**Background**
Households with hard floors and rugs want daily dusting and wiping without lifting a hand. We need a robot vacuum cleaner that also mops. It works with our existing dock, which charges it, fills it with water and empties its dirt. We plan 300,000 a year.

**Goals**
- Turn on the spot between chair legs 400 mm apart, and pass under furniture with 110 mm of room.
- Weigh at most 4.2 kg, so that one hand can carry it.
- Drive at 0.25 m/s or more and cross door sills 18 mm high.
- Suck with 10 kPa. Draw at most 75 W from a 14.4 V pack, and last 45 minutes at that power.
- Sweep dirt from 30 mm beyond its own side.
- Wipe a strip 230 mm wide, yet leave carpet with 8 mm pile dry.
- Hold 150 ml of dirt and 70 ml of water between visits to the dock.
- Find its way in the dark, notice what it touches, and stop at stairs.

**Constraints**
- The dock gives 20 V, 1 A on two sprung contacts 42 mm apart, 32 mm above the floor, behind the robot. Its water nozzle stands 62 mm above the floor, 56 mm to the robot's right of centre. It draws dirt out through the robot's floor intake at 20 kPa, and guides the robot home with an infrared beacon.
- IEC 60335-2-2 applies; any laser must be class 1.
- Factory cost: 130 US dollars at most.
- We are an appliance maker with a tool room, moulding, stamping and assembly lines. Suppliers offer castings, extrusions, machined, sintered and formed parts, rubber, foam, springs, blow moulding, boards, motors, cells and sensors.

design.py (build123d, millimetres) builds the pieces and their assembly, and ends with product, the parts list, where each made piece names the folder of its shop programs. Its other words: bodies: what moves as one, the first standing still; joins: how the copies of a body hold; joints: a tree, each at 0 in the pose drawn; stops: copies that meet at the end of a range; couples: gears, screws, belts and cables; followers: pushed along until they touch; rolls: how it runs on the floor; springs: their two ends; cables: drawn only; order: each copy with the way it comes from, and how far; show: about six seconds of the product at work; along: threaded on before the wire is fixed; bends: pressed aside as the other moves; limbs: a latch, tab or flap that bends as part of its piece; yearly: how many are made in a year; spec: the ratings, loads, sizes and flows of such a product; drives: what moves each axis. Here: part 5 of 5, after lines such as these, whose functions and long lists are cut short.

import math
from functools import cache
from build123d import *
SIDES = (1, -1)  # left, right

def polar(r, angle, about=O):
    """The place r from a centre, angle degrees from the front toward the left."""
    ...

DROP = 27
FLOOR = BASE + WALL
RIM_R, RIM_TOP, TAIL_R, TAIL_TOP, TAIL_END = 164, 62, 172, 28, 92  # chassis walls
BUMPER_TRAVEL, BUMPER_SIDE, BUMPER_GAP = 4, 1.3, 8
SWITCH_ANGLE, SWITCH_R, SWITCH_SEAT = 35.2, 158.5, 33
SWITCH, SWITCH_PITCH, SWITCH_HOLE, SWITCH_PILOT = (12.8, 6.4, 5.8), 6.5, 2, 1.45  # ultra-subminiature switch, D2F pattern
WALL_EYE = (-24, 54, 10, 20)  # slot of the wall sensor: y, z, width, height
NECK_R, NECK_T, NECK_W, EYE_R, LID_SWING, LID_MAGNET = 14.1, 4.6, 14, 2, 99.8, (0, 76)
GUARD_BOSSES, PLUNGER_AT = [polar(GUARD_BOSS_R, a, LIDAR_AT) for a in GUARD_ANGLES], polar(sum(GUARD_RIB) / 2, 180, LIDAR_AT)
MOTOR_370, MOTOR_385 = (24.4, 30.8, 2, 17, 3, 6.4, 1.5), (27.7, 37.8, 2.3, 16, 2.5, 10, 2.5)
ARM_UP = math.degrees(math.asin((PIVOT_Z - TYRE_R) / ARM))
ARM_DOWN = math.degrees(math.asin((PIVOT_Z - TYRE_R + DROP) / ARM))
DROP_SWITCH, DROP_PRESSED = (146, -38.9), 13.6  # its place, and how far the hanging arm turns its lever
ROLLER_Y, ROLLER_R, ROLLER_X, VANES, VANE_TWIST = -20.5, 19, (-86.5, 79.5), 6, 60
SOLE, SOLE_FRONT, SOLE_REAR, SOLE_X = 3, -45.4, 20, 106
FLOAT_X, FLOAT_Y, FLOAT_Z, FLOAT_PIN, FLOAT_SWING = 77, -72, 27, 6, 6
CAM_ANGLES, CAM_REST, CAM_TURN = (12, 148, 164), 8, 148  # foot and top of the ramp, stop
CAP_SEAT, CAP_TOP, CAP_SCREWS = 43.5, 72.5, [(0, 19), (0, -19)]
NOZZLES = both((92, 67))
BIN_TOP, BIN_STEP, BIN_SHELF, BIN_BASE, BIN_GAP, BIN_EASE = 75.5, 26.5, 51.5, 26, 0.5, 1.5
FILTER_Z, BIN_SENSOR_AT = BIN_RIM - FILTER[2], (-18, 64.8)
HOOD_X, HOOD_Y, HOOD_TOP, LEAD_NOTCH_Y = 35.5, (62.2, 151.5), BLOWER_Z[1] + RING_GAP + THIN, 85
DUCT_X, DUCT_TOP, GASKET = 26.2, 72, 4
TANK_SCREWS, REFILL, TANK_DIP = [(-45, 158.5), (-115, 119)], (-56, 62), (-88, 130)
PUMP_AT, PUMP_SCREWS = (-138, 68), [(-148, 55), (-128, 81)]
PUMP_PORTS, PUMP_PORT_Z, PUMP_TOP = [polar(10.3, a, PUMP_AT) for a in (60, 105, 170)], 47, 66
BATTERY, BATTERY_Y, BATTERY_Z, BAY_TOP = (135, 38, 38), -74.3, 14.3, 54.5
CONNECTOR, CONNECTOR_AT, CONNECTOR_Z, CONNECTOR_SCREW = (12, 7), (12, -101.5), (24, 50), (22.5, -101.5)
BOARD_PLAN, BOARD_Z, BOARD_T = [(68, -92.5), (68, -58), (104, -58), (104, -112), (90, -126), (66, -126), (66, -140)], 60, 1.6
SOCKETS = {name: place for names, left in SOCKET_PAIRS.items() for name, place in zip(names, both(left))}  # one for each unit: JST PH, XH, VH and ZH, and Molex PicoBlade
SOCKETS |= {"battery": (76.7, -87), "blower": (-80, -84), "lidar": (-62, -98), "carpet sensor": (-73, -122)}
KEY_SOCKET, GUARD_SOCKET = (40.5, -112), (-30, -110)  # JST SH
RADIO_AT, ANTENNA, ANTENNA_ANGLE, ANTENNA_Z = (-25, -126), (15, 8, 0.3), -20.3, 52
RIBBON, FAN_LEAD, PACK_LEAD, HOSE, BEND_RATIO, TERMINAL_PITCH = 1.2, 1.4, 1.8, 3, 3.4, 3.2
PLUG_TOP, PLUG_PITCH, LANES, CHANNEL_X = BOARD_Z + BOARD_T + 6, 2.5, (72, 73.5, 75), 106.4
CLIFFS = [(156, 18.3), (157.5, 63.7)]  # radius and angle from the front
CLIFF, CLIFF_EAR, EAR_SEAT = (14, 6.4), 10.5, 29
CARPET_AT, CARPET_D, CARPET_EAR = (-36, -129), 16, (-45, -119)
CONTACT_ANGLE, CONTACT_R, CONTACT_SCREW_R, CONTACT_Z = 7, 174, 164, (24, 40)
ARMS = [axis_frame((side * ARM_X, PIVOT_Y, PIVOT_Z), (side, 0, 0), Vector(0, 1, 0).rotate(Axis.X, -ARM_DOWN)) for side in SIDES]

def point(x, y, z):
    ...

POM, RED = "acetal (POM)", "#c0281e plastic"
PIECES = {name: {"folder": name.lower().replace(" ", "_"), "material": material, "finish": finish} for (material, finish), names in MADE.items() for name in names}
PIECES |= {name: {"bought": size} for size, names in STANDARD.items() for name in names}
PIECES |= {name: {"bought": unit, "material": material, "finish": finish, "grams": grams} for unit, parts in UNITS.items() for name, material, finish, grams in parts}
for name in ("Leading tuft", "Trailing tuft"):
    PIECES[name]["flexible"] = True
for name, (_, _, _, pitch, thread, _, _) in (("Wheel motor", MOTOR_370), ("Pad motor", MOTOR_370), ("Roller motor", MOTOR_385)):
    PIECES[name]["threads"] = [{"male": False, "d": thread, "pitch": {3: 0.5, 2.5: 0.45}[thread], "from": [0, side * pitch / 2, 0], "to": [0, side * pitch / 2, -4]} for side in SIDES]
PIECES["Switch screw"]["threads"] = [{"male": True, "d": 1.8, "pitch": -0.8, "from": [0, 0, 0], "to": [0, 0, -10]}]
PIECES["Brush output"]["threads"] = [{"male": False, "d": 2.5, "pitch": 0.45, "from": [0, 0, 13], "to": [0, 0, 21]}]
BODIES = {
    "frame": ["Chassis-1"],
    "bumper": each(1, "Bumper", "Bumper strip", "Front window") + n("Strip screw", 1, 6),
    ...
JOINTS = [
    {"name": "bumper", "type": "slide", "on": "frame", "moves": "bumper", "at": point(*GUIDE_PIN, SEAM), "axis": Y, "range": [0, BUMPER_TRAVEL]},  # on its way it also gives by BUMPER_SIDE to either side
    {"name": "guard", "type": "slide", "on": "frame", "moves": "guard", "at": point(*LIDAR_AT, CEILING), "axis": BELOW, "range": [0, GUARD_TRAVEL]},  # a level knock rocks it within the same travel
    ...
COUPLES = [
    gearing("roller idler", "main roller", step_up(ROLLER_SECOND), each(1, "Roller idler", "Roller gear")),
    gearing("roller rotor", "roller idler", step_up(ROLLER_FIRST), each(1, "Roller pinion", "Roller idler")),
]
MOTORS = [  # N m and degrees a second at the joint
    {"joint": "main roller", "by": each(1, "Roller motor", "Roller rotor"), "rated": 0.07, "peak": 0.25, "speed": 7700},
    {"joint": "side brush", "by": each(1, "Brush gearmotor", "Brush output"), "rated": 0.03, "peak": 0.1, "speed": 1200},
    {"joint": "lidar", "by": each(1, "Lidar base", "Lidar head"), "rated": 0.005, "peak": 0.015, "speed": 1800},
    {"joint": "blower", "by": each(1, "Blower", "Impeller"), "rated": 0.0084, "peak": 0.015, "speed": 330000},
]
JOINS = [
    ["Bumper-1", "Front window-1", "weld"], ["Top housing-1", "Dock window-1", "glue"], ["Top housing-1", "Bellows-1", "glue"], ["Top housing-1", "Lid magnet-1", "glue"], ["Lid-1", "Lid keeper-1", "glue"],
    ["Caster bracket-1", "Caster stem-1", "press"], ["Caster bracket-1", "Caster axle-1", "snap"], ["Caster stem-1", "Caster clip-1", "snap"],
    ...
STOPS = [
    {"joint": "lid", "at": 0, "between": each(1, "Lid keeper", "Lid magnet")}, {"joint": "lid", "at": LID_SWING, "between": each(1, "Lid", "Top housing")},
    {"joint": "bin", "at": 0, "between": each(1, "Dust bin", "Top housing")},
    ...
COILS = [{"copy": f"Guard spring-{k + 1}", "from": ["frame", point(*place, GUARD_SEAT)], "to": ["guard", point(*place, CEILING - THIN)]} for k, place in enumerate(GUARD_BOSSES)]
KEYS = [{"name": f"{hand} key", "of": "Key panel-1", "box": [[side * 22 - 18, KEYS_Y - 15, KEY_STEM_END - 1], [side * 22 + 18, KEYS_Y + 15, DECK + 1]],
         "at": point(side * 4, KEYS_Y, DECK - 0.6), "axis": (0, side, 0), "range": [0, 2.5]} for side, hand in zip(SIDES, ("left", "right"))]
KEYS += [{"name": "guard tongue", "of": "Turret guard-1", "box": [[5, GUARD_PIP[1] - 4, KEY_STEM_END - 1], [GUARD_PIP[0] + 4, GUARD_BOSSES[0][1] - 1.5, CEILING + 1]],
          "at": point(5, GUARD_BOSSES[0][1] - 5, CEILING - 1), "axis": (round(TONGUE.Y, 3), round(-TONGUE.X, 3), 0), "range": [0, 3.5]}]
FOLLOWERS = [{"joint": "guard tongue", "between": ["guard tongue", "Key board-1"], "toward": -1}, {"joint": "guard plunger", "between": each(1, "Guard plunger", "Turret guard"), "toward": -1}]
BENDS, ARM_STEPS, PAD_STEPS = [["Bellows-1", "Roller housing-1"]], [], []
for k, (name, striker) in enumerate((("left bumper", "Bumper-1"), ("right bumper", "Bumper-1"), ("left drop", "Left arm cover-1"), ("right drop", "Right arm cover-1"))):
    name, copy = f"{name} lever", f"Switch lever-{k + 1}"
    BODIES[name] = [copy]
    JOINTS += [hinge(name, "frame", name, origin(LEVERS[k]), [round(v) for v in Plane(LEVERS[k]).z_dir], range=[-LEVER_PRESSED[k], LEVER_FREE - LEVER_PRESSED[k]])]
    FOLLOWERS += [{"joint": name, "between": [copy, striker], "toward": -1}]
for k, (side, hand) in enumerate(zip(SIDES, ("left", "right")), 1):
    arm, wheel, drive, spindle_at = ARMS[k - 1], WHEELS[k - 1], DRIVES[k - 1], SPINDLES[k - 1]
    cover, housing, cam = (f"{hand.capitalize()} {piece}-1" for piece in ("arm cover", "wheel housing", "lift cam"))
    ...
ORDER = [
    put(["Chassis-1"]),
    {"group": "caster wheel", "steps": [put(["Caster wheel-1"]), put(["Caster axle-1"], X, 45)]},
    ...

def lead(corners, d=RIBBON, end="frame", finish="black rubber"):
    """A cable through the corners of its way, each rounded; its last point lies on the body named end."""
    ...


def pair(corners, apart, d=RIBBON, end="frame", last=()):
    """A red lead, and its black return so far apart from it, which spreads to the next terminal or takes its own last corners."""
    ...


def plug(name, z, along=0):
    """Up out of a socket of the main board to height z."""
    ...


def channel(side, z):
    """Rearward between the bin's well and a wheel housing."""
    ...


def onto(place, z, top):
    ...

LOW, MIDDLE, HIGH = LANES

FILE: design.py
CABLES = [
    # the pack's leads lie in a loop, so that it is plugged in outside its bay; then socket to board; the thermistor's core runs with the black lead
    *(lead([(x, BATTERY_Y - BATTERY[1] / 2, 38), *onto((x, CONNECTOR_AT[1]), 38, z), *onto((CONNECTOR_AT[0] + way * 2, CONNECTOR_AT[1]), z, CONNECTOR_Z[0])], PACK_LEAD, finish=finish)
      for x, z, way, finish in ((-24, 17.6, -1, RED), (-28, 15.2, 1, "black rubber"))),
    *pair([*onto((CONNECTOR_AT[0] - 2, CONNECTOR_AT[1]), 57.8, CONNECTOR_Z[1] + 1.5)[::-1], (CONNECTOR_AT[0] - 2, -77, 57.8), (44, -77, 57.8), (55, -83, 66), (68.2, -83, 66)], (4, -4, 0), PACK_LEAD),
    # the key board's lead is 200 long, so that it is plugged in with the top housing held beside the chassis; the rear guard switch goes to the key board
    lead([(KEY_SOCKET[0] + 3, KEY_SOCKET[1], 74.1), (50, KEY_SOCKET[1], 74.1), (50, -139, 74.1), (-10, -139, 74.1), (-10, -147.4, 74.1), (44, -147.4, 74.1), (54, -141, 74.1), *plug("keys", 74.1)[::-1]]),
    lead([(PLUNGER_AT[0] - 4, PLUNGER_AT[1], 68.5), (-20, PLUNGER_AT[1], 68.5), (-45, -27, 74.5), (-45, -47, 74.5), (-45, -54, 76.4), (-45, -90, 76.4), (GUARD_SOCKET[0], -99, 74.1), (GUARD_SOCKET[0], GUARD_SOCKET[1] + 3, 74.1)]),
    lead([*onto((RADIO_AT[0] - 6, RADIO_AT[1] - 7), 69.4, BOARD_Z + BOARD_T + 3.4)[::-1], *onto(polar(154, ANTENNA_ANGLE), 69.4, 56), (*polar(RIM_R - 2.8, ANTENNA_ANGLE), 56)]),
    *pair([*plug("roller", LOW), (72.5, -59, LOW), (72.5, -42, 56), (42, -42, 56), (42, -31.6, 55.6)], (-1.3, -1, -0.8), end="float",
          last=[(35, -43, 55.2), (35, -9.6, 55.6), (40.7, -9.6, 55.6)]),
    *pair([*plug("speaker", LOW), *onto((109, -106), LOW, 32)], (-1, -1.3, 0)),
    *pair([*plug("side brush", LOW), (-107, -114.8, LOW), (-107, -114.8, 50), (-100.6, -111.1, 50)], (0.8, -1.3, 0)),
    lead([*plug("lidar", LOW), (-62, -81.8, LOW), (-55, -78, LOW)]),
    lead([*plug("obstacle sensor", LOW, 2), (-48.5, -139, LOW), *onto((-24, -148), LOW, 65)]),
    lead([*plug("carpet sensor", MIDDLE), (-60, -131, MIDDLE), *onto(polar(16.5, -25, CARPET_AT), MIDDLE, 28.5), (*polar(CARPET_D / 2, -25, CARPET_AT), 28.5)]),
    lead([*plug("wall sensor", LOW), (-112, -92.5, LOW), (-134, -86, 68.5), (-151, -60, 68.5), *onto((-154, WALL_EYE[0]), 68.5, WALL_EYE[1] + WALL_EYE[3] / 2)]),
    *pair([*plug("pump", LOW), (-CHANNEL_X, -69, LOW), *channel(-1, 70), *onto(PUMP_AT, LOW, PUMP_TOP)], (-1.3, -1.3, 0)),
    *pair([*plug("blower", MIDDLE, 2.5), (-CHANNEL_X - 2, -79, MIDDLE), *channel(-1, 65), (-88, 75.5, 65), (-48, 75.5, 65), *onto((-37.2, LEAD_NOTCH_Y), 58, 29.8), (-28, LEAD_NOTCH_Y, 29.8), (-16.9, 90, 35)], (-1.5, 0, -1.5), FAN_LEAD,
          last=[(-28, LEAD_NOTCH_Y, 28.3), (-19, 91.5, 29.4)]),
    # the blower's speed command and speed signal
    lead([*plug("blower", LOW, 6), (-84, -75, LOW), (-103, -70, 69.5), *channel(-1, 62.4), (-88, 75.5, 61.5), (-50, 75.5, 61.5), *onto((-41.3, LEAD_NOTCH_Y - 5), 54, 25), (-28, LEAD_NOTCH_Y + 5, 25), (-22, 94.2, 31)]),
    lead([*plug("bin sensor", LOW), (1 - CHANNEL_X, -75, LOW - 2), *channel(-1, 67.5), (-88, 73.5, 68), (-44, 73.5, 68), (-32, BIN_SENSOR_AT[1], DUCT_TOP + 1.2), (BIN_SENSOR_AT[0] - 5, BIN_SENSOR_AT[1], DUCT_TOP + 1.2)]),
    lead([*plug("dock sensor", LOW), (CHANNEL_X + 5, -80, LOW), *channel(1, 69.5), (86, 80, 69), (86, 112, 74), (28, 146, 74), (17, 166, 74), (5, 166, 74)]),
    lead([*plug("contacts", LOW, 1.3), (CHANNEL_X + 2, -76, LOW), *channel(1, 67), (88, 80, 67), (88, 114, 67), (42, 146, 67), (38, 154, 67), (12, 154.5, 60), *onto((-24.5, 154.5), 56, 48), (-24.5, 160.5, CONTACT_Z[1] + 0.6)]),
    lead([*plug("contacts", LOW, -1.3), (CHANNEL_X, -73, LOW), *channel(1, 64), (90, 80, 64), (90, 116, 64), (46, 152, 64), *onto((24.5, 160.5), 64, CONTACT_Z[1])], finish=RED),
    # water: tank to pump, and pump to the nozzle over each pad
    lead([(TANK_DIP[0], TANK_DIP[1] - 7, 75.5), (TANK_DIP[0], 112, 75.5), *onto(PUMP_PORTS[2], 75.5, PUMP_PORT_Z)], HOSE, finish="clear"),
    lead([*onto(PUMP_PORTS[0], 57.5, PUMP_PORT_Z)[::-1], *onto(NOZZLES[1], 57.5, FLOOR + 8)], HOSE, finish="clear"),
    lead([*onto(PUMP_PORTS[1], 58, PUMP_PORT_Z)[::-1], (-75, 71, 58), (-42, 69, 74), (42, 69, 74), (70, 69, 61), *onto(NOZZLES[0], 48, FLOOR + 8)], HOSE, finish="clear"),
]
for side, hand, arm in zip(SIDES, ("left", "right"), ARMS):
    mirror_x = lambda *corners: [(side * x, y, z) for x, y, z in corners]
    (x, y, z), encoder = ((arm * Pos(9, along, -MOTOR_370[1] - 6)).position - Vector(0, 0, DROP) for along in (0, side * TERMINAL_PITCH))
    CABLES += [
        *pair([*plug(f"{hand} wheel", LOW), (x - 6 * side, y, LOW), (x - 6 * side, y, z), (x, y, z)], (-2.5 * side, -2, 0), end=f"{hand} arm"),
        lead([*plug(f"{hand} wheel", LOW, PLUG_PITCH * side), *onto((x - 5 * side, encoder.Y), LOW, encoder.Z), encoder], end=f"{hand} arm"),
        *pair([*plug(f"{hand} pad", MIDDLE, side), *channel(side, MIDDLE), *mirror_x((110, 72, 71.2), (110, 83.5, 71.2))], (1.3 * side, -1, 0),
              last=mirror_x((116, 76, 71.2), (116, 102.2, 71.2), (111, 102.2, 71.2))),
        lead([*plug(f"{hand} pad", HIGH, -2 * side), *channel(side, HIGH), *mirror_x((82, 93, CAP_TOP + 1.3), (71, 93, CAP_TOP + 1.3))]),
        *pair([*plug(f"{hand} wheel", HIGH - 0.6, 5 * side), *mirror_x(*onto((118, SOCKETS[f"{hand} wheel"][1]), HIGH - 0.6, 60.2), (118, DROP_SWITCH[1], 60.2), (DROP_SWITCH[0] - SWITCH[0] / 2, DROP_SWITCH[1], 60.2))], (2 * side, -2, 0)),
        lead([*plug(f"{hand} front cliff", LOW, 2 * side), *mirror_x(*onto(polar(*CLIFFS[0]), LOW, EAR_SEAT + 0.2))]),
        lead([*plug(f"{hand} side cliff", HIGH), *mirror_x((116, -92, HIGH), *onto((138.6, -74.8), LOW, EAR_SEAT + 1.5))]),
        *pair([*plug(f"{hand} bumper", LOW, -1.2 * side), *mirror_x(*onto(polar(SWITCH_R - 1, SWITCH_ANGLE - 0.4), LOW, SWITCH_SEAT + SWITCH[2]))], (1.2 * side, 0.8, 0)),
    ]

product = {
    "name": "Robot vacuum and mop",
    "yearly": 300000,
    "pieces": PIECES,
    "bodies": BODIES,
    "joins": JOINS,
    "joints": JOINTS,
    "stops": STOPS,
    "couples": COUPLES,
    "followers": FOLLOWERS,
    "springs": COILS,
    "bends": BENDS,
    "limbs": KEYS,
    "drives": MOTORS,
    # Rails: 14.4 V 8 A from the pack through 10 A connectors, a 10 A fuse and the main switch, a P-FET that the power key closes and the controller holds or lets go.
    # 5 V 1.5 A by step-down converter, fed from that rail or from the dock, so that the dock wakes it; 3.3 V 0.6 A by regulator.
    # 20 V 1 A from the dock's contacts (own leads and socket) to a stand-alone charger, which feeds the pack ahead of the main switch: 1 A, 16.8 V, with precharge and the pack's thermistor.
    # 14.4 V: wheel and pad motors on a DRV8870 each (1 A and 1.5 A), roller, side brush and pump on a low-side switch each, blower with its own driver and a flat signal lead; each has its own lead and socket.
    # The controller reads the shunts of both pads, roller and side brush and the encoders of the wheels, and stops a drive that jams.
    # It also reads a shunt in the 14.4 V rail and the rail's voltage, and slows the blower to hold the total to 75 W.
    # 5 V: lidar and obstacle sensor behind a load switch (serial links to the radio module, own leads), speaker (amplifier, own lead).
    # 3.3 V, to the controller: encoders and drop switches (own leads to the wheel sockets), lift sensors (pad sockets); each cliff sensor, bumper switch, the wall, carpet and bin sensor and
    # the dock receiver on a socket of its own; keys and both guard switches (key board's lead); the single leads of sensors are flat cables with all their cores.
    # A key, a drop switch or a cliff sensor stops all drives, and they don't start without bin and filter; there are no brakes.
    # The robot backs up only along the way it has come since its wheels last dropped, or over the last stretch into the dock.
    "cables": CABLES,
    "order": ORDER,
    "rolls": {"along": [0, -1, 0], "wheels": [["left wheel", "Tyre-1"], ["right wheel", "Tyre-2"]]},
    "show": [
        {"move": {"roll": 300, "caster swivel": 180, "caster roll": -720, "lidar": 1080, "side brush": 720, "main roller": 1080, "left pad": -720, "right pad": 720, "blower": 1800}, "seconds": 3, "steady": True},
        {"move": {"bumper": BUMPER_TRAVEL, "lidar": 1200}, "seconds": 0.4},
        {"move": {"bumper": 0, "roll": 240, "lidar": 1440, "left pad": CAM_TURN - 720, "right pad": 720 - CAM_TURN, "left lift cam": CAM_TURN, "right lift cam": CAM_TURN}, "seconds": 1},
        {"move": {"left arm": ARM_DOWN - ARM_UP, "roller float": FLOAT_SWING}, "seconds": 0.5},
        {"move": {"left arm": 0, "right arm": ARM_DOWN - ARM_UP, "roller float": 0}, "seconds": 0.5},
        {"move": {"right arm": 0, "lid": LID_SWING}, "seconds": 1},
    ],
    "spec": {"size": [350, None, None], "grams": 3710, "volts": 14.4, "watts": 75,
             "flows": [{"of": "air", "bar": 0.12, "in": point(0, ROLLER_Y + 16, SOLE + 3), "out": point(0, 36, BIN_SHELF), "bore": 5}]},
}
